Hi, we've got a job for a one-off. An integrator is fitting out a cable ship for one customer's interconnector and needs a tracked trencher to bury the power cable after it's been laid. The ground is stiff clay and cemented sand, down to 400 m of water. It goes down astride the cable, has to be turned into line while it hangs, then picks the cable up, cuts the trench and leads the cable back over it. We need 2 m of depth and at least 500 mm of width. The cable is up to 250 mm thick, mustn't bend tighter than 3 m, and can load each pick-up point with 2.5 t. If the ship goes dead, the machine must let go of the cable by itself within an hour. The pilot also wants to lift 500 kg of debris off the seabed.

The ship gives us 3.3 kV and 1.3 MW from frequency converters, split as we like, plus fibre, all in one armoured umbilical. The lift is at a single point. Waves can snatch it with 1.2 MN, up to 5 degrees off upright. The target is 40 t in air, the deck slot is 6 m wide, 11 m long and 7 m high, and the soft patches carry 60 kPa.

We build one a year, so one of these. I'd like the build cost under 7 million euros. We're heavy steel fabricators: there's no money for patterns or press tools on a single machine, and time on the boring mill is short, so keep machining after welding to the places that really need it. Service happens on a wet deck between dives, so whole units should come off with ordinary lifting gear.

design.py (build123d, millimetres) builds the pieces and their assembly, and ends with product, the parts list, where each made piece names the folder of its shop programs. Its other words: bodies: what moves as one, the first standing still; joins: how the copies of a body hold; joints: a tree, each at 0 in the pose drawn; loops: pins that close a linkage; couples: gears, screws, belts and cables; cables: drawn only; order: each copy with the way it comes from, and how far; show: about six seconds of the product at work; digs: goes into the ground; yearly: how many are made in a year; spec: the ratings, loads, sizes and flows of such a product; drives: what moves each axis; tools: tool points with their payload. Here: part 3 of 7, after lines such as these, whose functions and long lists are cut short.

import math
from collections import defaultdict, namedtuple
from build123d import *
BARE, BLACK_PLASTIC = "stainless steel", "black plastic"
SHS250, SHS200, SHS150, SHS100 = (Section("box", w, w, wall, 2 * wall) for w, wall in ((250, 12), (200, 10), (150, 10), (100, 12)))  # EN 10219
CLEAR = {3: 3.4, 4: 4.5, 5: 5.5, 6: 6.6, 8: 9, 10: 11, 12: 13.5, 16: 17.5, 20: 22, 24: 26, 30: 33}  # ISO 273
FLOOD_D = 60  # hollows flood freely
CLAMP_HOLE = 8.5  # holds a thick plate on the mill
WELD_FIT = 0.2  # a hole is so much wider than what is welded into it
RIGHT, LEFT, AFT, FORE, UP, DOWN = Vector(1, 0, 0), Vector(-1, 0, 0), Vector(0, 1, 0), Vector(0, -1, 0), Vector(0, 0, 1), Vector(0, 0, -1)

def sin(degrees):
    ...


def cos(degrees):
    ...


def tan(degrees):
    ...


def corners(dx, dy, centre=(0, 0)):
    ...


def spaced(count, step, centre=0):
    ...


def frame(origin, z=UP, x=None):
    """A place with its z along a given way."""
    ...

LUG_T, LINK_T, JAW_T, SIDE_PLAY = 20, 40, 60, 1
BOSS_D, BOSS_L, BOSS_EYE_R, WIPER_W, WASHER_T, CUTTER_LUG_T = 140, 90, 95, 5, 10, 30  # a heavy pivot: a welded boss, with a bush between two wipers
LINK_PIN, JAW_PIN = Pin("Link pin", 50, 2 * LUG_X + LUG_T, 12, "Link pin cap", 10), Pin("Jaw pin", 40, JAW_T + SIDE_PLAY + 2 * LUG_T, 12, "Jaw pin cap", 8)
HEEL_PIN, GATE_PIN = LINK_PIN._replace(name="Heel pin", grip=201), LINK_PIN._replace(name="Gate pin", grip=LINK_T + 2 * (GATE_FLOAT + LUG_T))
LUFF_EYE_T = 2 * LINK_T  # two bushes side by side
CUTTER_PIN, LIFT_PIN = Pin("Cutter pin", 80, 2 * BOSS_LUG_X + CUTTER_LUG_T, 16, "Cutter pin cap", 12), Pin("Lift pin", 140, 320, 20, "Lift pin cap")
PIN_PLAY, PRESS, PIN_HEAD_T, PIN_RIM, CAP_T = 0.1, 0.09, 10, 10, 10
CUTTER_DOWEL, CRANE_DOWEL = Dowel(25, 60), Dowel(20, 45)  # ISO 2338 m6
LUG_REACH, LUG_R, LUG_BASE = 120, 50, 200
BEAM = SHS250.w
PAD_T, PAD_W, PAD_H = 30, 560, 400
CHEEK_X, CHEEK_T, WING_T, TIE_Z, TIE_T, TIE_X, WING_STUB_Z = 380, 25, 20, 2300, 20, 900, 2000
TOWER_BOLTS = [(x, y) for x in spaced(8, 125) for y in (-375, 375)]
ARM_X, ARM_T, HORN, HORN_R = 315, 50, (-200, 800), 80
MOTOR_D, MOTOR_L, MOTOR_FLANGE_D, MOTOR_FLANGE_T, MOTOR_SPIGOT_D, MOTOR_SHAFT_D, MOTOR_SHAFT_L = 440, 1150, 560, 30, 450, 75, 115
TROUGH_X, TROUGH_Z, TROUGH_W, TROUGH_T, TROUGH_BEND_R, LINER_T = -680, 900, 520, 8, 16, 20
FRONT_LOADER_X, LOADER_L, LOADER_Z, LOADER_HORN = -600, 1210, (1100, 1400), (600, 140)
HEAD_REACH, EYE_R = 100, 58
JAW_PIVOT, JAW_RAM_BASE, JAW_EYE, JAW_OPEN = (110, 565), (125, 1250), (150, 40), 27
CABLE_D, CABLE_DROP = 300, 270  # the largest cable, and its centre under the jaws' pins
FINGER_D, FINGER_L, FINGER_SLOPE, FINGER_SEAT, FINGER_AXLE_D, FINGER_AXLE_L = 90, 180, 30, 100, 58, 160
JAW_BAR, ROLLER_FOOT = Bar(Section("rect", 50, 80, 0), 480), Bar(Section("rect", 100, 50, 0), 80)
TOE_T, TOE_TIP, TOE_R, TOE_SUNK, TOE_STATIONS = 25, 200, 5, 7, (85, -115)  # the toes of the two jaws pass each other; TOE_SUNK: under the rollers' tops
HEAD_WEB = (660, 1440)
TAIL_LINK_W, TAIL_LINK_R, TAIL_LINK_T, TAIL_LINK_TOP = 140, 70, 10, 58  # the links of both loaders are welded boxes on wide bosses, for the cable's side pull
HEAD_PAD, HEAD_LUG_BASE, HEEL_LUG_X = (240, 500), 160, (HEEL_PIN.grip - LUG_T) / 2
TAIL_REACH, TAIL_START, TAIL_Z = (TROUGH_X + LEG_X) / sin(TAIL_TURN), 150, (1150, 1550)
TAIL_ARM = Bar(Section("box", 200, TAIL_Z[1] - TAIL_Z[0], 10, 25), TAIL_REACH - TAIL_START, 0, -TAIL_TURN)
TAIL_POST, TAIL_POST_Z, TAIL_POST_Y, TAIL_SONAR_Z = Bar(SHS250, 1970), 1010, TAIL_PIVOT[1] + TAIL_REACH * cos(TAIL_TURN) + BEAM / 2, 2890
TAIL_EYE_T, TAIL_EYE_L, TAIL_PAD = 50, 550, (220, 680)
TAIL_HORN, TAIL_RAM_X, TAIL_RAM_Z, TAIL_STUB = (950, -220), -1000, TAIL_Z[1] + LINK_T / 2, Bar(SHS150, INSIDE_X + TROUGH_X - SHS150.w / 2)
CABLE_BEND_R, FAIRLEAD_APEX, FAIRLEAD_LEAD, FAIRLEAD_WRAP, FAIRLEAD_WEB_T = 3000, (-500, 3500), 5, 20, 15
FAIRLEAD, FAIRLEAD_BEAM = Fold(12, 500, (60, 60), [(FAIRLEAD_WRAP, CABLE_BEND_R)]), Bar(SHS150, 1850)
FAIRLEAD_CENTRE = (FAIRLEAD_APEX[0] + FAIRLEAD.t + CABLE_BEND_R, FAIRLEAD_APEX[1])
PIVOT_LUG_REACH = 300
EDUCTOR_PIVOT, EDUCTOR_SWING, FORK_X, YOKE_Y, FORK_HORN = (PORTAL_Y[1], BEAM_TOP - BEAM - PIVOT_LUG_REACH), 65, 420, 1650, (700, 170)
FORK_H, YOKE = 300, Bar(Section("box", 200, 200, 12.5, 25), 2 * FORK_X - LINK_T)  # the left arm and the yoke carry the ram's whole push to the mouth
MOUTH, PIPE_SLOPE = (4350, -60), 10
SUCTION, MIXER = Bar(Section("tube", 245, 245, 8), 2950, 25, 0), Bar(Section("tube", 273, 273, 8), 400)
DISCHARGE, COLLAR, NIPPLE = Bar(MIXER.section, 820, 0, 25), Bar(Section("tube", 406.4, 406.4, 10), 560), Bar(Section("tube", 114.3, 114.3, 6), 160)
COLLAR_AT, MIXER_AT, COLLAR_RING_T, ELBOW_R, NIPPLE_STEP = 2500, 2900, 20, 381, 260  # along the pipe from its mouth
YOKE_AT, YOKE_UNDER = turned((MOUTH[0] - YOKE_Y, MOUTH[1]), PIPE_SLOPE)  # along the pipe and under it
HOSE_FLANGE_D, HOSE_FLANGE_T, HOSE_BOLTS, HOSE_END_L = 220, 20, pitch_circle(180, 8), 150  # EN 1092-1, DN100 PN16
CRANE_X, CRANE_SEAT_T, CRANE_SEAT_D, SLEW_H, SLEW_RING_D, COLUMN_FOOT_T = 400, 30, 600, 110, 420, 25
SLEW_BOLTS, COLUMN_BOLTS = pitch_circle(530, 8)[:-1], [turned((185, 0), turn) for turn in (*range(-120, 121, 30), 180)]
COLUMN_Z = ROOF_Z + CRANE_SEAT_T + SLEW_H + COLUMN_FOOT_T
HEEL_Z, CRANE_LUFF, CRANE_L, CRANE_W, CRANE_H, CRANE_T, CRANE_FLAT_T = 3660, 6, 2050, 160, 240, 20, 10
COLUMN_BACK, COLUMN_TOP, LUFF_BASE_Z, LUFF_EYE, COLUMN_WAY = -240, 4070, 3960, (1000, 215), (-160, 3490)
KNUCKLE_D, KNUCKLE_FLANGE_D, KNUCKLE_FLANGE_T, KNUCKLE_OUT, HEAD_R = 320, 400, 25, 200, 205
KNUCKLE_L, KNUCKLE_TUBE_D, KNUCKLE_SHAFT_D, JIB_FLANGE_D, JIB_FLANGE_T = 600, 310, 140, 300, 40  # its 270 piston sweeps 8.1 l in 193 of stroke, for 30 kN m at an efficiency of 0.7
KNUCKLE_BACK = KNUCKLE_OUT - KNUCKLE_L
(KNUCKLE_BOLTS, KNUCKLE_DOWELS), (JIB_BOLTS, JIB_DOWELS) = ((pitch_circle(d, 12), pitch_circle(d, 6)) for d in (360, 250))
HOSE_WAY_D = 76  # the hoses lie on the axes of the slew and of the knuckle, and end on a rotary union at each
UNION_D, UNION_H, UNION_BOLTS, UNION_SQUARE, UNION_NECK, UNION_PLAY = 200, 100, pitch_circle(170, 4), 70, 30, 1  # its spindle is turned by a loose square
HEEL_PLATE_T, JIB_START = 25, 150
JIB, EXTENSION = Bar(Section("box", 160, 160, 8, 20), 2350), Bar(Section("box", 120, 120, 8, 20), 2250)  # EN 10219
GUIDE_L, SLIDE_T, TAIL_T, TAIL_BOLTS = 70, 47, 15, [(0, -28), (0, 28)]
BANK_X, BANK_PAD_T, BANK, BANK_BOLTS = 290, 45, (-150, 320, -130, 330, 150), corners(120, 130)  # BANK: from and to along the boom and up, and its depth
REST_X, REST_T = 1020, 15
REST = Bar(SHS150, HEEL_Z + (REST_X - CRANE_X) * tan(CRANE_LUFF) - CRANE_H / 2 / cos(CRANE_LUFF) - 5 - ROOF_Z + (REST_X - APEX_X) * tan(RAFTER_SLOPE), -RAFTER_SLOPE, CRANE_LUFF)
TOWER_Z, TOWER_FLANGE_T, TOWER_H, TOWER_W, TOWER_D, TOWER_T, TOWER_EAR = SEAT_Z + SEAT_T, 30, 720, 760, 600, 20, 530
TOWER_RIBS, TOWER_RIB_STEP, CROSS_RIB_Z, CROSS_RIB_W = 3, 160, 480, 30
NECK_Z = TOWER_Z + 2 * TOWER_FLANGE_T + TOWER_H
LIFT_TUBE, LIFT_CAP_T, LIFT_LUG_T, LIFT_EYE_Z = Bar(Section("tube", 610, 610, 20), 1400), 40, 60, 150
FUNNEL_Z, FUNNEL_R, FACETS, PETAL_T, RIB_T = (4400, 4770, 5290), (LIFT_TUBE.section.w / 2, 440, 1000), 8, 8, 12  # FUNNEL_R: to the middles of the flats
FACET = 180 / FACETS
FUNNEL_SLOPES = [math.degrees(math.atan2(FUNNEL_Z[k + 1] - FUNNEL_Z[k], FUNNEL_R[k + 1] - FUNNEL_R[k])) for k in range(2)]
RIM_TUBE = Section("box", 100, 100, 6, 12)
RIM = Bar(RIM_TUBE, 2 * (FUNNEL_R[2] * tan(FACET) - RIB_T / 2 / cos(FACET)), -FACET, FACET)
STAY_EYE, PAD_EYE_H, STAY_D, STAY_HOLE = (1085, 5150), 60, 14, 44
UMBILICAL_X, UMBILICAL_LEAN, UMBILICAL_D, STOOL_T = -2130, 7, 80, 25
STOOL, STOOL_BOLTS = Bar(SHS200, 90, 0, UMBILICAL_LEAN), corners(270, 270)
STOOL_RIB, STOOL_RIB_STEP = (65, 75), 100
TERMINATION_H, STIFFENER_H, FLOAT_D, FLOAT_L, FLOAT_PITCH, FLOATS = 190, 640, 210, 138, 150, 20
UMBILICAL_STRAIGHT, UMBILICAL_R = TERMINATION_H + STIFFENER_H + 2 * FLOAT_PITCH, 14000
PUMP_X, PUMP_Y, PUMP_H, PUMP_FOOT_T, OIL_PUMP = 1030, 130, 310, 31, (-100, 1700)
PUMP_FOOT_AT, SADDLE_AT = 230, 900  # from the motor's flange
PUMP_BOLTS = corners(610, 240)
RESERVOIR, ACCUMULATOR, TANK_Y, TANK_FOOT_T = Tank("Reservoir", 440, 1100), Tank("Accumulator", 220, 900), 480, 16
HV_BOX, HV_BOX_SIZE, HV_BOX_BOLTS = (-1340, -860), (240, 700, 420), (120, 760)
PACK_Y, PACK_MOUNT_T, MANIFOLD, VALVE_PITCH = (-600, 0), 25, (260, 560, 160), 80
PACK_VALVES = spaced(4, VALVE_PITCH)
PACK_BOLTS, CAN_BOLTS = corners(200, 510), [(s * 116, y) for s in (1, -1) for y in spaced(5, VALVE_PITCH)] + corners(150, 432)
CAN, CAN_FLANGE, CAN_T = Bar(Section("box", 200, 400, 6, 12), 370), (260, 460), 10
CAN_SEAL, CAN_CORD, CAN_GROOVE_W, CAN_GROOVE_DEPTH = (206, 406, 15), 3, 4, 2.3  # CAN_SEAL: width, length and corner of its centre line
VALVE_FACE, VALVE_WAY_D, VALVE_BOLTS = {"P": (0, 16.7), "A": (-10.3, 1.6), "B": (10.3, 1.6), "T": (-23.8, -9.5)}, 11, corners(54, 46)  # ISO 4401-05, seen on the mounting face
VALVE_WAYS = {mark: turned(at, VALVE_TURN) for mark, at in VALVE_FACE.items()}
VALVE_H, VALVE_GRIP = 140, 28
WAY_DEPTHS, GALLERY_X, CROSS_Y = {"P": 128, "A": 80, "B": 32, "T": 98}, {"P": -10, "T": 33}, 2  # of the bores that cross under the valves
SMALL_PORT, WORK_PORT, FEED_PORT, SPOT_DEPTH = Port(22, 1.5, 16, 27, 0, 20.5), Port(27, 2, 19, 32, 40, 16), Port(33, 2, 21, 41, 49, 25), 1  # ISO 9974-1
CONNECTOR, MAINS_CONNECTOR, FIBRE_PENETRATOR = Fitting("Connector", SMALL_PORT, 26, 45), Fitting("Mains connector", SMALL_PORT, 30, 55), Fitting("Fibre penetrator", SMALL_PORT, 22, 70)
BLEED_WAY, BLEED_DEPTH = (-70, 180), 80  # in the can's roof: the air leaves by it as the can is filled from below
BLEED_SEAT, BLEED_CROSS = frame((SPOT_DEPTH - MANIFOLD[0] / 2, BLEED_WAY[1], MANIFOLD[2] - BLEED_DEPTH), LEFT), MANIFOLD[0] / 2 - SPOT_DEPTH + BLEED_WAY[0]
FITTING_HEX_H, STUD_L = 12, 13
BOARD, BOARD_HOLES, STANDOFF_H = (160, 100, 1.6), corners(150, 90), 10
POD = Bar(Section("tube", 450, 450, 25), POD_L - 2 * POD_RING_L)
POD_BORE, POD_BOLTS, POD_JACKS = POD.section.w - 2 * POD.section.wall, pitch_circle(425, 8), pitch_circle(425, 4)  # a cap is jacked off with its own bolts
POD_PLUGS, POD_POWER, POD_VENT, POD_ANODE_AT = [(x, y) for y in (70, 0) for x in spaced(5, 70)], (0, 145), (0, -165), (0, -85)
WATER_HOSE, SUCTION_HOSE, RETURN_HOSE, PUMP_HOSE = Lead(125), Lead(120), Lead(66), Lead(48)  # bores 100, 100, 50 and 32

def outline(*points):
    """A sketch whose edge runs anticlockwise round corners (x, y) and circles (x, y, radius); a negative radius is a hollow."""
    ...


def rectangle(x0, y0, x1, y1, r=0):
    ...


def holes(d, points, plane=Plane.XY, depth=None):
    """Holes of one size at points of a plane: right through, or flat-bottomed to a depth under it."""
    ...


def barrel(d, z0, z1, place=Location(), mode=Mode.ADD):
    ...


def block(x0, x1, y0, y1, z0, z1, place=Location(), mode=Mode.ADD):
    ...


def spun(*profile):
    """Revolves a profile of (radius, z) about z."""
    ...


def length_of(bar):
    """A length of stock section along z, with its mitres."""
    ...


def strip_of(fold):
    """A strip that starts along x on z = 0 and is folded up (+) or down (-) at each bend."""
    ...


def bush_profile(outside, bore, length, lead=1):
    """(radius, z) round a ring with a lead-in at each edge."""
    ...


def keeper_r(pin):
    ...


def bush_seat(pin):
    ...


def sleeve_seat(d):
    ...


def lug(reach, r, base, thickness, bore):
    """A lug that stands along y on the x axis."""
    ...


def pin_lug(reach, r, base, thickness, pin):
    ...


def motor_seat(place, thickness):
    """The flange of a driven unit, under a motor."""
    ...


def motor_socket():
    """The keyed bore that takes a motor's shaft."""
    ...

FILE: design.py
# ================================================================ cable loaders
def make_wall_lug():
    """A lug for both links of a loader; x = 0 is midway between their pins."""
    half = (LOADER_Z[1] - LOADER_Z[0]) / 2
    with BuildPart() as part:
        extrude(outline((-half - 70, 0), (half + 70, 0), (half, LUG_REACH, EYE_R), (-half, LUG_REACH, EYE_R)), LUG_T)
        holes(LINK_PIN.d, [(half, LUG_REACH), (-half, LUG_REACH)])
        holes(LINK_PIN.keeper, [(s * half, LUG_REACH - keeper_r(LINK_PIN)) for s in (1, -1)])
    return part.part


def make_tail_link_side():
    with BuildPart() as part:
        extrude(outline((0, 0, TAIL_LINK_R), (LOADER_L, 0, TAIL_LINK_R)), TAIL_LINK_T)
        holes(HEEL_BOSS_D + WELD_FIT, [(0, 0), (LOADER_L, 0)])
    return part.part


def make_tail_link_flat():
    half = TAIL_LINK_W / 2 - TAIL_LINK_T
    with BuildPart() as part:
        extrude(rectangle(40, -half, LOADER_L - 40, half), TAIL_LINK_T)
    return part.part


def make_tail_link_horn():
    x, z = LOADER_HORN
    with BuildPart() as part:
        extrude(outline((x - 220, TAIL_LINK_TOP), (x + 220, TAIL_LINK_TOP), (x, z, LUG_R + 4)), LINK_T)
        holes(bush_seat(LINK_PIN), [LOADER_HORN])
        holes(CLAMP_HOLE, [(at, TAIL_LINK_TOP + 30) for at in spaced(2, 200, x)])  # held by these for boring
    return part.part


def make_tail_head_pad():
    (w, h), z = HEAD_PAD, sum(LOADER_Z) / 2
    with BuildPart() as part:
        extrude(rectangle(-w / 2, z - h / 2, w / 2, z + h / 2, 15), LUG_T)
        holes(2 * JAW_PIN.d, [(s * JAW_RAM_BASE[0], JAW_RAM_BASE[1]) for s in (1, -1)])  # notches for the pins' caps
    return part.part


def make_tail_head_lug():
    return pin_lug(HEAD_REACH - LUG_T, EYE_R, HEAD_LUG_BASE, LUG_T, HEEL_PIN)


def make_head_plate():
    half = [(*JAW_PIVOT, 55), (70, 780), (70, 1180), (*JAW_RAM_BASE, 42), (65, LOADER_Z[1] + 80)]
    with BuildPart() as part:
        extrude(outline(*half, *[(-p[0], *p[1:]) for p in half[::-1]]), LUG_T)
        holes(JAW_PIN.d, [(s * x, z) for s in (1, -1) for x, z in (JAW_PIVOT, JAW_RAM_BASE)])
        holes(JAW_PIN.keeper, [(s * (x - keeper_r(JAW_PIN)), z) for s in (1, -1) for x, z in (JAW_PIVOT, JAW_RAM_BASE)])
    return part.part


def make_head_web():
    half = (JAW_T + SIDE_PLAY) / 2
    with BuildPart() as part:
        extrude(rectangle(-half, HEAD_WEB[0], half, HEAD_WEB[1]), LUG_T)
    return part.part


def on_jaw(along, across):
    """A point of the shut jaw, about its pin: along its finger toward the tip, and across it away from the cable."""
    reach = (CABLE_D + FINGER_D) / 2 + across
    return -JAW_PIVOT[0] + reach * sin(FINGER_SLOPE) - along * cos(FINGER_SLOPE), -CABLE_DROP - reach * cos(FINGER_SLOPE) - along * sin(FINGER_SLOPE)


def jaw_place(along, across, station):
    """A place on the jaw: x along its fingers, y across them, and z along the cable from the jaw's middle."""
    return Pos(*on_jaw(along, across), JAW_T / 2 + station) * Rot(0, 0, 180 + FINGER_SLOPE)


JAW_BAR_BACK, JAW_BAR_HALF = -FINGER_SEAT - JAW_BAR.section.w, JAW_BAR.section.h / 2


def make_jaw():
    with BuildPart() as part:
        extrude(outline((0, 0, 52), (-JAW_PIVOT[0], -CABLE_DROP, -CABLE_D / 2 - 30), on_jaw(JAW_BAR_BACK, -JAW_BAR_HALF), on_jaw(JAW_BAR_BACK, JAW_BAR_HALF), (105, -290, 75), (110, -110, 55), (*JAW_EYE, 42)), JAW_T)
        holes(bush_seat(JAW_PIN), [(0, 0), JAW_EYE])
        holes(CLAMP_HOLE, [(110, -110), (135, -290)])  # held by these for boring
    return part.part


def make_jaw_bar():
    with BuildPart() as part:
        length_of(JAW_BAR)
    return part.part


def make_jaw_toe():
    """A wedge that sweeps along the seabed, and lifts the cable onto the rollers; x runs along the fingers."""
    top = TOE_SUNK - FINGER_D / 2
    with BuildPart() as part:
        extrude(outline((-FINGER_SEAT, top), (TOE_TIP, top + TOE_R, TOE_R), (60, JAW_BAR_HALF), (-FINGER_SEAT, JAW_BAR_HALF)), TOE_T)
    return part.part


def make_roller_foot():
    with BuildPart() as part:
        length_of(ROLLER_FOOT)
    return part.part


WELD_BEVEL, FINGER_BORE, FINGER_RECESS = 8, FINGER_AXLE_D + 0.6, LINK_PIN.d + 2 * PIN_RIM + 2  # the axle's foot is bevelled for a flush weld
FINGER_AXLE = [(0, 0), (FINGER_AXLE_D / 2 - WELD_BEVEL, 0), (FINGER_AXLE_D / 2, WELD_BEVEL), (FINGER_AXLE_D / 2, FINGER_AXLE_L - 1), (FINGER_AXLE_D / 2 - 1, FINGER_AXLE_L), (0, FINGER_AXLE_L)]
FINGER = [(FINGER_BORE / 2, 0), (FINGER_D / 2 - 2, 0), (FINGER_D / 2, 2), (FINGER_D / 2, FINGER_L - 15), (FINGER_D / 2 - 4, FINGER_L), (FINGER_RECESS / 2, FINGER_L), (FINGER_RECESS / 2, FINGER_AXLE_L - 1.5), (FINGER_BORE / 2, FINGER_AXLE_L - 1.5)]


def make_finger_axle():
    with BuildPart() as part:
        spun(*FINGER_AXLE)
        holes(12, [(0, 0)], Plane.XY.offset(FINGER_AXLE_L), 32)
    return part.part


def make_finger_roller():
    with BuildPart() as part:
        spun(*FINGER)
    return part.part


def make_tail_pad():
    w, h = TAIL_PAD
    with BuildPart() as part:
        extrude(rectangle(-w / 2, -h / 2, w / 2, h / 2, 20), PAD_T)
    return part.part


def make_tail_stub():
    with BuildPart() as part:
        length_of(TAIL_STUB)
        holes(FLOOD_D, [(0, -TAIL_STUB.length / 4)], Plane((-SHS150.w / 2, 0, 0), AFT, LEFT), SHS150.wall + 1)
    return part.part


def make_tail_arm():
    with BuildPart() as part:
        length_of(TAIL_ARM)
    return part.part


def make_tail_eye():
    with BuildPart() as part:
        extrude(outline((0, 0, BOSS_EYE_R), (TAIL_START, -65), (TAIL_EYE_L, -65), (TAIL_EYE_L, 65), (TAIL_START, 65)), TAIL_EYE_T)
        holes(BOSS_D + WELD_FIT, [(0, 0)])
    return part.part


def make_tail_horn():
    x, y = TAIL_HORN
    with BuildPart() as part:
        extrude(outline((x, y, LUG_R + 4), (x + 200, -65), (x + 200, 65), (x - 150, 65), (x - 150, -65)), LINK_T)
        holes(bush_seat(LINK_PIN), [TAIL_HORN])
        holes(CLAMP_HOLE, [(x - 100, 0), (x + 100, 0)])  # held by these for boring
    return part.part


def make_tail_post():
    with BuildPart() as part:
        length_of(TAIL_POST)
        holes(12, [(0, TAIL_POST_Z - TAIL_SONAR_Z)], Plane((0, BEAM / 2, 0), RIGHT, AFT), SHS250.wall + 1)
    return part.part


def make_thrust_washer():
    with BuildPart() as part:
        barrel(150, 0, WASHER_T)
        holes(CUTTER_PIN.d + 0.5, [(0, 0)])
    return part.part


def make_fairlead_beam():
    with BuildPart() as part:
        length_of(FAIRLEAD_BEAM)
    return part.part


def make_fairlead_web():
    (x, y), r = FAIRLEAD_APEX, CABLE_BEND_R
    with BuildPart() as part:
        extrude(rectangle(TROUGH_X - SHS150.w / 2 - 15, y - r * sin(FAIRLEAD_LEAD), x + 200, y + r * sin(FAIRLEAD_WRAP - FAIRLEAD_LEAD)), FAIRLEAD_WEB_T)
        holes(2 * r, [FAIRLEAD_CENTRE])
    return part.part


def make_fairlead_wall():
    with BuildPart() as part:
        strip_of(FAIRLEAD)
    return part.part


# ================================================================ eductor
def make_eductor_lug():
    return pin_lug(PIVOT_LUG_REACH, HORN_R, LUG_BASE, CUTTER_LUG_T, CUTTER_PIN)


def make_fork_arm():
    (y, z), deep = FORK_HORN, FORK_H / 2
    end = [on_pipe(YOKE_AT - deep, YOKE_UNDER + s * deep) for s in (1, -1)]
    with BuildPart() as part:
        extrude(outline((0, 0, BOSS_EYE_R), (y, -deep), on_pipe(YOKE_AT + deep, YOKE_UNDER + deep), *end, on_pipe(YOKE_AT + deep, YOKE_UNDER - deep), (y, z, BOSS_EYE_R), (y - 140, deep)), LINK_T)
        holes(BOSS_D + WELD_FIT, [(0, 0), FORK_HORN])
        holes(FLOOD_D + 20, [(YOKE_Y, 0)])
    return part.part


def make_yoke():
    with BuildPart() as part:
        length_of(YOKE)
    return part.part


def on_pipe(along, under):
    """(y, z) of a point along the suction pipe from its mouth, and under its axis."""
    return MOUTH[0] - along * cos(PIPE_SLOPE) - under * sin(PIPE_SLOPE), MOUTH[1] + along * sin(PIPE_SLOPE) - under * cos(PIPE_SLOPE)


SADDLE_FOOT = YOKE_UNDER + SHS200.w / 2 - 30


def make_pipe_keel():
    root, skin, collar = YOKE_AT - SHS200.w / 2 - WING_T, SUCTION.section.w / 2, COLLAR.section.w / 2
    with BuildPart() as part:
        extrude(outline(*[on_pipe(*p) for p in ((root, SADDLE_FOOT), (1100, skin + 40), (1100, skin), (COLLAR_AT, skin), (COLLAR_AT, collar), (root, collar))]), WING_T)
    return part.part


def make_collar_saddle():
    """One on each face of the yoke: together they take the side thrust of the discharge."""
    half = [(330, -SADDLE_FOOT), (330, SHS200.w / 2 - YOKE_UNDER), (230, -70)]
    with BuildPart() as part:
        extrude(outline(*half, *[(-x, y) for x, y in half[::-1]]), WING_T)
        holes(COLLAR.section.w, [(0, 0)])
    return part.part


def make_suction_pipe():
    with BuildPart() as part:
        length_of(SUCTION)
    return part.part


def make_mixing_pipe():
    with BuildPart() as part:
        length_of(MIXER)
    return part.part


def make_discharge_pipe():
    with BuildPart() as part:
        length_of(DISCHARGE)
    return part.part


def nipple_seats():
    return [frame((0, -COLLAR.section.w / 2, YOKE_AT - COLLAR_AT + k * NIPPLE_STEP), FORE) for k in range(2)]


def make_jet_collar():
    with BuildPart() as part:
        length_of(COLLAR)
        for seat in nipple_seats():
            holes(NIPPLE.section.w + WELD_FIT, [(0, 0)], Plane(seat), 30)
    return part.part


def collar_ring(pipe):
    with BuildPart() as part:
        barrel(COLLAR.section.w - 2 * COLLAR.section.wall - WELD_FIT, 0, COLLAR_RING_T)
        holes(pipe.section.w + WELD_FIT, [(0, 0)])
    return part.part


def make_suction_ring():
    return collar_ring(SUCTION)


def make_mixing_ring():
    return collar_ring(MIXER)


def make_hose_nipple():
    with BuildPart() as part:
        length_of(NIPPLE)
    return part.part


def make_nipple_flange():
    with BuildPart() as part:
        barrel(HOSE_FLANGE_D, 0, HOSE_FLANGE_T)
        holes(NIPPLE.section.w + WELD_FIT, [(0, 0)])
        holes(16, HOSE_BOLTS)
    return part.part

def make_hose_end():
    with BuildPart() as part:
        barrel(HOSE_FLANGE_D, 0, HOSE_FLANGE_T)
        barrel(NIPPLE.section.w, 0, HOSE_END_L)
        barrel(WATER_HOSE.d + 8, HOSE_END_L - 80, HOSE_END_L)
        holes(NIPPLE.section.w - 2 * NIPPLE.section.wall, [(0, 0)])
        holes(CLEAR[16], HOSE_BOLTS)
    return part.part


def make_pipe_elbow():
    with BuildPart() as part:
        with BuildSketch():
            Circle(MIXER.section.w / 2)
            Circle(MIXER.section.w / 2 - MIXER.section.wall, mode=Mode.SUBTRACT)
        revolve(axis=Axis((0, ELBOW_R, 0), LEFT), revolution_arc=90)
    return part.part


# ================================================================ knuckle crane
def make_crane_seat():
    with BuildPart() as part:
        barrel(CRANE_SEAT_D, 0, CRANE_SEAT_T)
        holes(16, SLEW_BOLTS)
        holes(10, UNION_BOLTS)
        holes(HOSE_WAY_D, [(0, 0)])
    return part.part


def make_boom_rest():
    with BuildPart() as part:
        length_of(REST)
    return part.part


def make_rest_horn():
    with BuildPart() as part:
        extrude(outline((-60, 3150), (60, 3080), (70, 3500), (60, 3930), (-110, 3930), (-90, 3560)), REST_T)
    return part.part


def make_rest_spacer():
    with BuildPart() as part:
        extrude(rectangle(-50, 3180, 30, 3480), 12)
    return part.part


SLEW_NAME = "slewing drive 400 with hydraulic motor, self-locking worm and angle sensor"
SLEW_PORTS = [(335, y, 85) for y in spaced(4, 32, -290)]


def make_slew_housing():
    with BuildPart() as part:
        spun((150, 0), (CRANE_SEAT_D / 2 - 10, 0), (CRANE_SEAT_D / 2 - 10, 25), (235, 25), (235, 85), (170.05, 85), (170.05, 20), (150, 20))
        barrel(100, -360, 50, Pos(270, 0, 56) * Rot(-90, 0, 0))
        block(270, SLEW_PORTS[0][0], -355, -225, 60, 106)
        holes(CLEAR[16], SLEW_BOLTS, Plane.XY.offset(25), 25)
    return part.part


def make_slew_ring():
    with BuildPart() as part:
        spun((120, 20.5), (170, 20.5), (170, 85.5), (SLEW_RING_D / 2, 85.5), (SLEW_RING_D / 2, SLEW_H), (120, SLEW_H))
        holes(16, COLUMN_BOLTS, Plane.XY.offset(SLEW_H), 24.5)
    return part.part


UNION_NAME = "subsea rotary union, 2 ways DN12, 250 bar, with a 6-way oil-filled slip ring, 24 V 8 A"


def union_square(play=0):
    half = (UNION_SQUARE + play) / 2
    return rectangle(-half, -half, half, half, 14)


def make_union_housing():
    """Its ports are in its foot and in its side."""
    with BuildPart() as part:
        spun((0, 0), (UNION_D / 2, 0), (UNION_D / 2, UNION_H), (45.05, UNION_H), (45.05, 40.2), (65.2, 40.2), (65.2, 19.8), (0, 19.8))
        holes(CLEAR[10], UNION_BOLTS)
    return part.part


def make_union_spindle():
    with BuildPart() as part:
        spun((0, 20), (65, 20), (65, 40), (45, 40), (45, UNION_H), (0, UNION_H))
        extrude(Pos(0, 0, UNION_H) * union_square(), UNION_NECK)
    return part.part


def make_column_foot():
    with BuildPart() as part:
        extrude(outline((0, 0, SLEW_RING_D / 2), (COLUMN_BACK - 40, HEEL_PIN.grip / 2 + 20), (COLUMN_BACK - 40, -HEEL_PIN.grip / 2 - 20)), COLUMN_FOOT_T)
        holes(CLEAR[16], COLUMN_BOLTS)
        extrude(union_square(UNION_PLAY), COLUMN_FOOT_T, mode=Mode.SUBTRACT)
    return part.part


def make_column_cheek():
    with BuildPart() as part:
        extrude(outline((COLUMN_BACK, COLUMN_Z), (130, COLUMN_Z), (0, HEEL_Z, 120), (COLUMN_BACK + 70, LUFF_BASE_Z - 80), (COLUMN_BACK + 60, COLUMN_TOP - 40), (COLUMN_BACK, COLUMN_TOP - 40)), LUG_T)
        holes(HEEL_PIN.d, [(0, HEEL_Z)])
        holes(HEEL_PIN.keeper, [(0, HEEL_Z - keeper_r(HEEL_PIN))])
        holes(HOSE_WAY_D, [COLUMN_WAY])
    return part.part


def make_column_back():
    half = HEEL_PIN.grip / 2 + 15
    with BuildPart() as part:
        extrude(outline((-half, COLUMN_Z), (half, COLUMN_Z), (half - 30, COLUMN_TOP - 30, 30), (30 - half, COLUMN_TOP - 30, 30)), 25)
    return part.part


HEEL_BOSS_D = 110


def make_crane_side():
    half = [(CRANE_L - HEAD_R - 110, -CRANE_H / 2), (CRANE_L - HEAD_R - 50, -HEAD_R), (CRANE_L + HEAD_R - 30, 30 - HEAD_R, 30)]
    with BuildPart() as part:
        extrude(outline((0, 0, CRANE_H / 2), *half, *[(p[0], -p[1], *p[2:]) for p in half[::-1]]), CRANE_T)
        holes(HEEL_BOSS_D + WELD_FIT, [(0, 0)])
        holes(KNUCKLE_D + 0.6, [(CRANE_L, 0)])
        holes(16, [(CRANE_L + x, z) for x, z in KNUCKLE_BOLTS])
        holes(CRANE_DOWEL.d, [(CRANE_L + x, z) for x, z in KNUCKLE_DOWELS])
    return part.part


def make_crane_flat():
    half = CRANE_W / 2 - CRANE_T
    with BuildPart() as part:
        extrude(rectangle(40, -half, CRANE_L - 200, half), CRANE_FLAT_T)
    return part.part


HEEL_BOSS = bush_profile(HEEL_BOSS_D, bush_seat(LINK_PIN), CRANE_W)
HEEL_BOSS[-1:-1] = [(bush_seat(LINK_PIN) / 2 - step, z) for step, z in ((0, CRANE_W - LINK_T), (3, CRANE_W - LINK_T), (3, LINK_T), (0, LINK_T))]  # a shoulder for each bush


def make_heel_boss():
    with BuildPart() as part:
        spun(*HEEL_BOSS)
    return part.part


FLAT_TOP = CRANE_H / 2 - 12


def make_luff_eye():
    x, z = LUFF_EYE
    with BuildPart() as part:
        extrude(outline((x - 90, FLAT_TOP), (x + 300, FLAT_TOP), (x, z, LUG_R + 4)), LUFF_EYE_T)
        holes(bush_seat(LINK_PIN), [LUFF_EYE])
        holes(CLAMP_HOLE, [(x + 90, FLAT_TOP + 25), (x + 180, FLAT_TOP + 25)])  # held by these for boring
    return part.part


def make_bank_pad():
    with BuildPart() as part:
        extrude(rectangle(-95, -100, 95, 100, 15), BANK_PAD_T)
        holes(12, BANK_BOLTS)
    return part.part


BEACON_SEAT = frame((BANK[1] - 50, BANK[3], BANK[4] / 2), AFT)


def make_valve_bank():
    *face, depth = BANK
    with BuildPart() as part:
        extrude(rectangle(face[0], face[2], face[1], face[3], 25), depth)
        holes(CLEAR[12], BANK_BOLTS)
        holes(36, BANK_BOLTS, Plane.XY.offset(depth), depth - 30)
        holes(12, [(0, 0)], Plane(BEACON_SEAT), 16)
    return part.part


KNUCKLE_NAME = "helical rotary actuator (hydraulic motor) 270 degrees, hollow shaft, 270 piston, 8.1 l, 30 kN m at 250 bar, with load-holding valves and angle sensor"
KNUCKLE_PORTS = [(KNUCKLE_FLANGE_D / 2, 0, z) for z in spaced(3, -45, -255)]
KNUCKLE_END = Plane((0, 0, KNUCKLE_BACK), RIGHT, DOWN)


def make_knuckle_housing():
    seat, nose, bore, tube = -CRANE_W / 2, KNUCKLE_OUT - JIB_FLANGE_T - 1, KNUCKLE_SHAFT_D / 2 + 0.05, KNUCKLE_TUBE_D / 2
    with BuildPart() as part:
        spun((bore, KNUCKLE_BACK), (tube - 15, KNUCKLE_BACK), (tube, KNUCKLE_BACK + 15), (tube, seat - KNUCKLE_FLANGE_T), (KNUCKLE_FLANGE_D / 2, seat - KNUCKLE_FLANGE_T), (KNUCKLE_FLANGE_D / 2, seat),
             (KNUCKLE_D / 2, seat), (KNUCKLE_D / 2, nose), (bore, nose))
        block(tube - 10, KNUCKLE_PORTS[0][0], -22, 22, KNUCKLE_PORTS[-1][2] - 30, KNUCKLE_PORTS[0][2] + 30)
        holes(CLEAR[16], KNUCKLE_BOLTS)
        holes(CRANE_DOWEL.d, KNUCKLE_DOWELS)
        holes(10, UNION_BOLTS, KNUCKLE_END, 25)
    return part.part


def make_knuckle_shaft():
    face = Plane.XY.offset(KNUCKLE_OUT)
    with BuildPart() as part:
        barrel(KNUCKLE_SHAFT_D, KNUCKLE_BACK + 2, KNUCKLE_OUT)
        barrel(JIB_FLANGE_D, KNUCKLE_OUT - JIB_FLANGE_T, KNUCKLE_OUT)
        holes(20, JIB_BOLTS, face, 38)
        holes(CRANE_DOWEL.d, JIB_DOWELS, face, CRANE_DOWEL.length - HEEL_PLATE_T)
        holes(HOSE_WAY_D, [(0, 0)], face, KNUCKLE_L - UNION_NECK)
        extrude(Pos(0, 0, KNUCKLE_BACK) * union_square(UNION_PLAY), UNION_NECK + 2, mode=Mode.SUBTRACT)
    return part.part


def make_jib_heel():
    with BuildPart() as part:
        extrude(outline((0, 0, JIB_FLANGE_D / 2 + 10), (700, -55), (700, 55)), HEEL_PLATE_T)
        holes(CLEAR[20], JIB_BOLTS)
        holes(CRANE_DOWEL.d, JIB_DOWELS)
        holes(HOSE_WAY_D, [(0, 0)])
    return part.part


GUIDE_BOLT_Z = JIB.length - GUIDE_L / 2


def make_jib():
    with BuildPart() as part:
        length_of(JIB)
        holes(12, [(0, GUIDE_BOLT_Z)], Plane.YZ)
    return part.part


def make_extension():
    with BuildPart() as part:
        length_of(EXTENSION)
    return part.part


def make_extension_tail():
    half = EXTENSION.section.w / 2 - 4
    with BuildPart() as part:
        extrude(rectangle(-half, -half, half, half, EXTENSION.section.r - 4), TAIL_T)
        holes(12, TAIL_BOLTS)
    return part.part


SLIDE_W, SLIDE_R, SEAM_D, SEAM_DEPTH = JIB.section.w - 2 * JIB.section.wall - 0.6, JIB.section.r, 24, 3  # the flats are milled to the tubes as measured, painted


def slide_body(length):
    """It bears on the jib's flats only, clear of its corners and of its weld seam."""
    extrude(rectangle(-SLIDE_W / 2, -SLIDE_W / 2, SLIDE_W / 2, SLIDE_W / 2, SLIDE_R), length)
    holes(SEAM_D, [(0, (SLIDE_W + SEAM_D) / 2 - SEAM_DEPTH)])


def make_slide_block():
    with BuildPart() as part:
        slide_body(SLIDE_T)
        holes(sleeve_seat(12), TAIL_BOLTS)
    return part.part


def make_slide_guide():
    bore = EXTENSION.section.w / 2 + 0.3
    with BuildPart() as part:
        slide_body(GUIDE_L)
        extrude(rectangle(-bore, -bore, bore, bore, EXTENSION.section.r - 5), GUIDE_L, mode=Mode.SUBTRACT)
        holes(12.5, [(0, GUIDE_L / 2)], Plane.YZ)
    return part.part


def make_extension_eye():
    with BuildPart() as part:
        add(lug(LUG_REACH + (JIB.section.w - EXTENSION.section.w) / 2, LUG_R + 4, 130, LINK_T, bush_seat(LINK_PIN)))
        holes(CLAMP_HOLE, [(x, 60) for x in spaced(2, 60)])  # held by these for boring
    return part.part


def make_hook_plate():
    with BuildPart() as part:
        extrude(outline((-90, -55), (30, -200, 55), (130, -150), (190, 150), (100, 150), (-90, 55)), LUG_T)
        holes(44, [(30, -200)])
    return part.part


# ================================================================ lifting tower and umbilical
def make_tower_flange():
    with BuildPart() as part:
        extrude(rectangle(-TOWER_EAR - 20, -425, TOWER_EAR + 20, 425, 30), TOWER_FLANGE_T)
        holes(CLEAR[30], TOWER_BOLTS)
        holes(300, [(0, 0)])
    return part.part


def make_tower_face():
    half = [(TOWER_EAR, 0), (TOWER_EAR, 120), (TOWER_W / 2 + 20, 240), (TOWER_W / 2 + 20, 330), (TOWER_EAR - 110, TOWER_H - 150, 110), (TOWER_W / 2, TOWER_H)]
    with BuildPart() as part:
        extrude(outline(*half, *[(-p[0], *p[1:]) for p in half[::-1]]), TOWER_T)
        holes(50, [(x, 100) for x in spaced(6, 160)])
        holes(120, [(s * (TOWER_EAR - 105), TOWER_H - 160) for s in (1, -1)])
        holes(70, [(230, 260), (260, 620), (-230, 260)])
        extrude(rectangle(200, 410, 300, 520, 15), TOWER_T, mode=Mode.SUBTRACT)
    return part.part


def make_tower_side():
    half = TOWER_D / 2 - TOWER_T
    with BuildPart() as part:
        extrude(rectangle(-half, 0, half, TOWER_H), TOWER_T)
        extrude(outline((0, 300, 130), (0, 460, 130)), TOWER_T, mode=Mode.SUBTRACT)
    return part.part


def make_tower_rib():
    with BuildPart() as part:
        extrude(outline((0, 0), (0, TOWER_H), (-30, TOWER_H), (-45, 0)), RIB_T)
    return part.part


def make_tower_cross_rib():
    half = (TOWER_RIB_STEP - RIB_T - WELD_FIT) / 2
    with BuildPart() as part:
        extrude(rectangle(-half, -CROSS_RIB_W, half, 0), RIB_T)
    return part.part


def make_tower_top():
    with BuildPart() as part:
        extrude(rectangle(-TOWER_W / 2 - 10, -TOWER_D / 2 - 50, TOWER_W / 2 + 10, TOWER_D / 2 + 50, 60), TOWER_FLANGE_T)
        holes(300, [(0, 0)])
    return part.part


def make_lift_tube():
    with BuildPart() as part:
        length_of(LIFT_TUBE)
    return part.part


def make_lift_cap():
    with BuildPart() as part:
        barrel(LIFT_TUBE.section.w, 0, LIFT_CAP_T)
        holes(FLOOD_D, [(0, 0)])
    return part.part


def make_lift_lug():
    with BuildPart() as part:
        add(lug(LIFT_EYE_Z, 140, 490, LIFT_LUG_T, LIFT_PIN.d))
        holes(CLAMP_HOLE, [(x, 50) for x in spaced(2, 320)])
    return part.part


def make_funnel_rib():
    (low, middle, high), tube, (knee, corner) = FUNNEL_Z, FUNNEL_R[0], (r / cos(FACET) for r in FUNNEL_R[1:])
    top = high + RIM_TUBE.h + 10
    with BuildPart() as part:
        extrude(outline((tube, NECK_Z), (tube + 35, NECK_Z), (tube + 45, low - 10), (knee + 25, middle - 20), (STAY_EYE[0] - 130, STAY_EYE[1]), (*STAY_EYE, 50), (corner + 70, high), (corner + 70, top),
                        (corner - 70, top), (corner - 70, high - 20), (tube, middle)), RIB_T)
        holes(STAY_HOLE, [STAY_EYE])
    return part.part


def petal(tier):
    """A flat of the funnel between two ribs; the upper one stops short of the lower one's edge."""
    low, high = (r * tan(FACET) - RIB_T / 2 / cos(FACET) for r in FUNNEL_R[tier:tier + 2])
    slant = (FUNNEL_Z[tier + 1] - FUNNEL_Z[tier]) / sin(FUNNEL_SLOPES[tier])
    start = tier * PETAL_T * tan(FUNNEL_SLOPES[0] - FUNNEL_SLOPES[1])
    foot = low + (high - low) * start / slant
    with BuildPart() as part:
        extrude(outline((-foot, start), (foot, start), (high, slant), (-high, slant)), PETAL_T)
    return part.part


def make_funnel_throat():
    return petal(0)


def make_funnel_petal():
    return petal(1)


def make_funnel_rim():
    with BuildPart() as part:
        length_of(RIM)
        holes(16, [(27, -RIM.length / 2)], Plane((0, RIM_TUBE.h / 2, 0), RIGHT, AFT), RIM_TUBE.wall + 1)  # it floods from below
    return part.part


def make_pad_eye():
    return lug(PAD_EYE_H, 45, 150, WING_T, STAY_HOLE)


def make_umbilical_stool():
    with BuildPart() as part:
        length_of(STOOL)
    return part.part


def make_stool_rib():
    out, down = STOOL_RIB
    with BuildPart() as part:
        extrude(outline((0, 0), (0, -down), (RIB_T, -down), (out, -RIB_T), (out, 0)), RIB_T)
    return part.part


def make_stool_flange():
    with BuildPart() as part:
        extrude(rectangle(-170, -170, 170, 170, 30), STOOL_T)
        holes(20, STOOL_BOLTS)
        holes(FLOOD_D, [(0, 0)])
    return part.part


UMBILICAL_NAME = "armoured umbilical, 3.3 kV and single-mode fibre, with termination, bend stiffener and floats"
TERMINATION_PORTS = [(40, 170, 100), (-50, 170, 100)]  # power, fibre


def make_umbilical_termination():
    with BuildPart() as part:
        extrude(rectangle(-165, -165, 165, 165, 30), 25)
        spun((0, 25), (140, 25), (140, TERMINATION_H - 30), (125, TERMINATION_H), (0, TERMINATION_H))
        for (x, y, z), d in zip(TERMINATION_PORTS, (100, 50)):
            barrel(d, 0, y, frame((x, 0, z), AFT))
        holes(CLEAR[20], STOOL_BOLTS)
    return part.part


def make_bend_stiffener():
    with BuildPart() as part:
        spun((UMBILICAL_D / 2, 0), (140, 0), (140, 110), (110, 170), (70, STIFFENER_H - 150), (115, STIFFENER_H - 120), (115, STIFFENER_H - 30), (80, STIFFENER_H), (UMBILICAL_D / 2, STIFFENER_H))
    return part.part


def on_umbilical(run):
    """The place on the umbilical at a length from its termination's foot: straight at first, then bowed back toward upright."""
    turn = math.degrees(max(run - UMBILICAL_STRAIGHT, 0) / UMBILICAL_R)
    return Pos(UMBILICAL_R * (1 - cos(turn)), 0, min(run, UMBILICAL_STRAIGHT) + UMBILICAL_R * sin(turn)) * Rot(0, turn, 0)


FLOAT_RUNS = [TERMINATION_H + STIFFENER_H + (k + 0.6) * FLOAT_PITCH for k in range(FLOATS)]


def make_umbilical():
    with BuildPart() as part:
        with BuildLine():
            Line((0, 0, TERMINATION_H), (0, 0, UMBILICAL_STRAIGHT))
            TangentArc((0, 0, UMBILICAL_STRAIGHT), on_umbilical(FLOAT_RUNS[-1] + FLOAT_PITCH / 2).position, tangent=UP)
        with BuildSketch(Plane.XY.offset(TERMINATION_H)):
            Circle(UMBILICAL_D / 2)
        sweep()
    return part.part


def make_umbilical_float():
    with BuildPart() as part:
        barrel(FLOAT_D, -FLOAT_L / 2, FLOAT_L / 2)
        fillet(part.edges().filter_by(GeomType.CIRCLE), 25)
        holes(UMBILICAL_D + 0.4, [(0, 0)])
    return part.part


# ================================================================ pumps, tanks and valve packs
def pump_stand():
    """The bell housing and foot of a pump whose motor's flange lies on z = 0; y is up."""
    barrel(300, -200, -30)
    motor_seat(Location(), 36)
    block(-335, 335, -PUMP_H, PUMP_FOOT_T - PUMP_H, -PUMP_FOOT_AT - 160, -PUMP_FOOT_AT + 160)
    block(-110, 110, -PUMP_H, -100, -PUMP_FOOT_AT - 150, -PUMP_FOOT_AT + 150)
    holes(CLEAR[16], [(x, y + PUMP_FOOT_AT) for x, y in PUMP_BOLTS], Plane((0, PUMP_FOOT_T - PUMP_H, 0), RIGHT, AFT), PUMP_FOOT_T)


WATER_PUMP_NAME, OIL_PUMP_NAME = "two-stage duplex centrifugal sea-water pump 260 kW, 450 m3/h at 16 bar and 1780 rpm, with strainer", "tandem pressure-compensated piston pump 2 x 150 cm3, 250 bar, with relief and check valves and bell housing"
WATER_OUT, OIL_PORTS, OIL_PUMP_L = (0, 385, -150), [(0, 170, -330), (0, 170, -650)], 820
IMPELLER_D, STAGE_L, STAGES = 430, 90, (-235, -355)  # in series: each gives 8.2 bar at 40 m/s


def make_water_pump_casing():
    with BuildPart() as part:
        spun((0, -200), (240, -200), (275, -225), (275, -455), (240, -480), (180, -490), (180, -630), (150, -650), (0, -650))
        barrel(130, 0, WATER_OUT[1] + 80, frame((0, 0, -300), AFT))
        barrel(128, -300, WATER_OUT[2], Pos(0, WATER_OUT[1]))
        barrel(HOSE_FLANGE_D, -HOSE_FLANGE_T, 0, Pos(*WATER_OUT))
        holes(16, HOSE_BOLTS, Plane(WATER_OUT), HOSE_FLANGE_T)
        pump_stand()
        barrel(130.1, STAGES[-1] - 5, 0, mode=Mode.SUBTRACT)
        for z in STAGES:
            barrel(IMPELLER_D + 30, z - STAGE_L, z, mode=Mode.SUBTRACT)
    return part.part


def make_water_pump_impeller():
    with BuildPart() as part:
        barrel(130, STAGES[-1] - 5, -12)
        for z in STAGES:
            spun((0, z - 0.5), (IMPELLER_D / 2, z - 0.5), (IMPELLER_D / 2, z - STAGE_L / 2), (90, z - STAGE_L + 0.5), (0, z - STAGE_L + 0.5))
        motor_socket()
    return part.part


def make_oil_pump_casing():
    with BuildPart() as part:
        barrel(200, -OIL_PUMP_L, -200)
        for x, y, z in OIL_PORTS:
            extrude(Pos(0, 0, z - 130) * rectangle(-150, -140, 150, y - 20, 40), 260)
            barrel(70, 0, y, frame((x, 0, z), AFT))
        pump_stand()
        barrel(130.1, -780, 0, mode=Mode.SUBTRACT)
        for _, _, z in OIL_PORTS:
            barrel(181, z - 80.2, z + 80.2, mode=Mode.SUBTRACT)
    return part.part


def make_oil_pump_shaft():
    with BuildPart() as part:
        barrel(130, -779.5, -12)
        for _, _, z in OIL_PORTS:
            barrel(180, z - 80, z + 80)
        motor_socket()
    return part.part


def make_motor_saddle():
    with BuildPart() as part:
        extrude(outline((-200, 0), (200, 0), (170, 190), (-170, 190)), WING_T)
        holes(MOTOR_D, [(0, PUMP_H)])
    return part.part


def tank_bolts(tank, centre=(0, 0)):
    return corners(tank.d / 3, tank.length + 70, centre)


def tank_ports(tank):
    return [(0, s * tank.length / 2, TANK_FOOT_T + 10 + tank.d / 2) for s in (1, -1)]


TANK_DRAINS, SUCTION_X = [(0, y, TANK_FOOT_T + RESERVOIR.d + 35) for y in spaced(9, 70, 60)], 50
RELEASE_SEAT = frame(tank_ports(ACCUMULATOR)[1], FORE)
LEVEL_DROP = 85
LEVEL_SOCKET = frame(Vector(tank_ports(RESERVOIR)[0]) + DOWN * LEVEL_DROP, AFT)  # of the reservoir's level sensor


def make_tank(tank):
    r, half = tank.d / 2, tank.length / 2
    with BuildPart() as part:
        barrel(tank.d, -half, half, frame((0, 0, tank_ports(tank)[0][2]), AFT))
        fillet(part.edges().filter_by(GeomType.CIRCLE), r / 2)
        for s in (1, -1):
            block(-0.6 * r, 0.6 * r, s * (half - r), s * (half + 65), 0, TANK_FOOT_T)
            block(-0.6 * r, 0.6 * r, s * (half - r), s * (half - r + 40), 0, r / 2)
        holes(CLEAR[16], tank_bolts(tank))
        for x, y, z in TANK_DRAINS * (tank is RESERVOIR):
            barrel(36, z - 40, z, Pos(x, y))
        if tank is ACCUMULATOR:
            holes(FEED_PORT.d, [(0, 0)], Plane(RELEASE_SEAT), FEED_PORT.thread_l)
        else:
            barrel(CONNECTOR.d, 0, CONNECTOR.length, LEVEL_SOCKET)
    return part.part


RELEASE_W, RELEASE_NECK, RELEASE_L, RELEASE_STUD_L = 120, 20, 140, 18
RELEASE_PORTS = dict(zip(("1", "2", "3", "4", "drain", "plug"), [(x, RELEASE_W / 2 + 20, z) for z in (110, 50) for x in spaced(3, 40)]))


def make_release_valve():
    """It screws into its accumulator, and is charged through a check valve in its far end; y is up."""
    half = RELEASE_W / 2
    with BuildPart() as part:
        barrel(FEED_PORT.d, -RELEASE_STUD_L, 0)
        barrel(FEED_PORT.spot, 0, RELEASE_NECK)
        extrude(Pos(0, 0, RELEASE_NECK) * rectangle(-half, -half, half, half, 5), RELEASE_L - RELEASE_NECK)
        for x, y, z in RELEASE_PORTS.values():
            barrel(22, 0, y, frame((x, 0, z), AFT))
    return part.part


FILTER_H, COMPENSATOR_H = 440, 500


def make_oil_filter():
    with BuildPart() as part:
        spun((0, -19), (8, -19), (8, 0), (75, 0), (75, FILTER_H - 110), (110, FILTER_H - 110), (110, FILTER_H), (0, FILTER_H))
    return part.part


def make_compensator():
    with BuildPart() as part:
        spun((0, -19), (8, -19), (8, 0), (95, 0), (95, 110), (110, 110), (110, 150), (95, 150), (95, COMPENSATOR_H - 30), (65, COMPENSATOR_H), (0, COMPENSATOR_H))
    return part.part


HV_GLANDS = [(0, y, HV_BOX_SIZE[2] + 50) for y in spaced(7, 95)]


def make_junction_box():
    w, length, h = HV_BOX_SIZE
    with BuildPart() as part:
        extrude(rectangle(-w / 2, -length / 2, w / 2, length / 2, 20), h)
        block(-100, 100, -length / 2 - 60, length / 2 + 60, 0, TANK_FOOT_T)
        holes(CLEAR[16], corners(*HV_BOX_BOLTS))
        for x, y, z in HV_GLANDS:
            barrel(70, h, z, Pos(x, y))
    return part.part


def make_pack_mount():
    w, length, _ = MANIFOLD
    with BuildPart() as part:
        extrude(rectangle(-w / 2, -length / 2, w / 2, length / 2, 10), PACK_MOUNT_T)
        holes(12, PACK_BOLTS)
    return part.part


def manifold_ports():
    """The seats of its working ports, A and B for each valve, and of the ends of its pressure and return galleries."""
    w, length, h = MANIFOLD
    work = [frame((SPOT_DEPTH - w / 2, y + CROSS_Y, h - WAY_DEPTHS[mark]), LEFT) for y in PACK_VALVES for mark in "AB"]
    return work, *[[frame((GALLERY_X[mark], s * (length / 2 - SPOT_DEPTH), h - WAY_DEPTHS[mark]), AFT * s) for mark in "PT"] for s in (1, -1)]


def under_valves(points):
    return [(x, y + at) for at in PACK_VALVES for x, y in points]


def port_hole(port, seat, depth):
    holes(port.spot, [(0, 0)], Plane(seat).offset(SPOT_DEPTH), SPOT_DEPTH)
    holes(port.d, [(0, 0)], Plane(seat), port.thread_l)
    holes(port.d - port.pitch, [(0, 0)], Plane(seat), port.thread_l + 2 * port.pitch)
    holes(port.bore, [(0, 0)], Plane(seat), depth)


def cross_depth(mark):
    return MANIFOLD[0] / 2 - SPOT_DEPTH + VALVE_WAYS[mark][0]


def make_manifold():
    """The valves are bolted to the face at z = height, which hangs downward."""
    (w, length, h), (work, *ends) = MANIFOLD, manifold_ports()
    face = Plane.XY.offset(h)
    with BuildPart() as part:
        block(-w / 2, w / 2, -length / 2, length / 2, 0, h)
        holes(CLEAR[12], PACK_BOLTS)
        with BuildSketch(face):
            for s, mode in ((1, Mode.ADD), (-1, Mode.SUBTRACT)):
                RectangleRounded(CAN_SEAL[0] + s * CAN_GROOVE_W, CAN_SEAL[1] + s * CAN_GROOVE_W, CAN_SEAL[2] + s * CAN_GROOVE_W / 2, mode=mode)
        extrude(amount=-CAN_GROOVE_DEPTH, mode=Mode.SUBTRACT)
        holes(8, CAN_BOLTS, face, 22)
        holes(6, under_valves(VALVE_BOLTS), face, 17)
        for mark, at in VALVE_WAYS.items():
            holes(VALVE_WAY_D, under_valves([at]), face, WAY_DEPTHS[mark] + 2)
        for seat, mark in zip(work, "AB" * len(PACK_VALVES)):
            port_hole(WORK_PORT, seat, cross_depth(mark))
        for seat in (*ends[0], *ends[1]):
            port_hole(FEED_PORT, seat, length / 2)
        holes(VALVE_WAY_D, [BLEED_WAY], face, BLEED_DEPTH + 2)
        port_hole(WORK_PORT, BLEED_SEAT, BLEED_CROSS)
    return part.part


VALVE_NAME = "pilot-operated proportional 4/3 valve ISO 4401-05, 120 l/min, 250 bar, A and B to T at centre, 24 V 1.2 A, with its O-rings"


def make_valve():
    """A main stage, and on it the pilot with its two coils."""
    coils = Pos(0, 0, VALVE_H - 25) * Rot(0, 90, 0)
    with BuildPart() as part:
        extrude(rectangle(-90, -35, 90, 35, 5), 90)
        block(-20, 20, -23, 23, 90, VALVE_H)
        for s in (1, -1):
            barrel(22, 0, s * 36, coils)
            barrel(45, s * 36, s * 88, coils)
        holes(CLEAR[6], VALVE_BOLTS)
        holes(11, VALVE_BOLTS, Plane.XY.offset(90), 90 - VALVE_GRIP)
        holes(VALVE_WAY_D, VALVE_FACE.values(), Plane.XY.offset(20), 20)
    return part.part


def fitting_mouths(fitting):
    return [(x, 0, fitting.length) for x in spaced(fitting.ways, fitting.d + 2)]


def make_fitting(fitting):
    """A screw-in stud with a hexagon, and on it a hose's ferrule, two of them on a tee, or a plug's shell."""
    with BuildPart() as part:
        with BuildSketch():
            RegularPolygon(fitting.port.flats / 2, 6, major_radius=False)
        extrude(amount=FITTING_HEX_H)
        barrel(fitting.port.d, -STUD_L, 0)
        if fitting.ways > 1:
            block(-fitting.d - 2, fitting.d + 2, -15, 15, FITTING_HEX_H, 2 * FITTING_HEX_H)
        for x, y, z in fitting_mouths(fitting) * bool(fitting.d):
            barrel(fitting.d, FITTING_HEX_H, z, Pos(x, y))
            if fitting.bore:
                barrel(fitting.bore, FITTING_HEX_H + 1, z, Pos(x, y), Mode.SUBTRACT)
        if fitting.bore:
            barrel(fitting.bore + (fitting.ways - 1) * 14, -STUD_L, FITTING_HEX_H + 8, mode=Mode.SUBTRACT)
    return part.part


def fitting_part(fitting, name, finish=BARE):
    port = fitting.port
    return bought(f"{name}, M{port.d} x {port.pitch}, stainless, with its face seal", round(7.95e-6 * make_fitting(fitting).volume, 2), finish, "stainless steel", threads=stud(port.d, STUD_L, port.pitch))


def make_can_flange():
    (w, length), inner = CAN_FLANGE, CAN.section
    with BuildPart() as part:
        extrude(rectangle(-w / 2, -length / 2, w / 2, length / 2, 15), CAN_T)
        extrude(rectangle(inner.wall - inner.w / 2, inner.wall - inner.h / 2, inner.w / 2 - inner.wall, inner.h / 2 - inner.wall, inner.r - inner.wall), CAN_T, mode=Mode.SUBTRACT)
        holes(CLEAR[8], CAN_BOLTS)
    return part.part


def make_can_o_ring():
    with BuildPart() as part:
        with BuildSketch(Plane.XZ), Locations((CAN_SEAL[0] / 2, 0)):
            Circle(CAN_CORD / 2)
        with BuildLine():
            FilletPolyline(*[(x * CAN_SEAL[0] / 2, y * CAN_SEAL[1] / 2) for x, y in ((1, 1), (-1, 1), (-1, -1), (1, -1))], radius=CAN_SEAL[2], close=True)
        sweep()
    return part.part


def make_can():
    with BuildPart() as part:
        length_of(CAN)
    return part.part


CAN_PORTS = [(x, y) for y in (-150, 150) for x in spaced(3, 55)]


def make_can_floor():
    w, length = CAN.section.w / 2 - 3, CAN.section.h / 2 - 3
    with BuildPart() as part:
        extrude(rectangle(-w, -length, w, length, CAN.section.r - 3), CAN_T)
        holes(SMALL_PORT.d, CAN_PORTS)
        holes(3, [(y, x) for x, y in BOARD_HOLES], Plane.XY, 7)
    return part.part


def make_node_board():
    length, w, t = BOARD
    with BuildPart() as part:
        extrude(rectangle(-length / 2, -w / 2, length / 2, w / 2, 3), t)
        holes(3.2, BOARD_HOLES)
    return part.part


def make_standoff():
    with BuildPart() as part:
        with BuildSketch():
            RegularPolygon(2.75, 6, major_radius=False)
        extrude(amount=STANDOFF_H)
        barrel(3, -4, 0)
        holes(3, [(0, 0)], Plane.XY.offset(STANDOFF_H), 7)
    return part.part


def make_cap_screw(d, length):
    with BuildPart() as part:
        barrel({3: 5.5, 6: 10}[d], 0, d)  # ISO 4762
        barrel(d, -length, 0)
    return part.part


# ================================================================ pods
POD_SPIGOT_D, POD_CAP_BREAK = POD_BORE - 0.3, 1.5
POD_PORTS = [(SMALL_PORT, [*POD_PLUGS, POD_VENT]), (FEED_PORT, [POD_POWER])]


def make_pod_tube():
    with BuildPart() as part:
        length_of(POD)
    return part.part
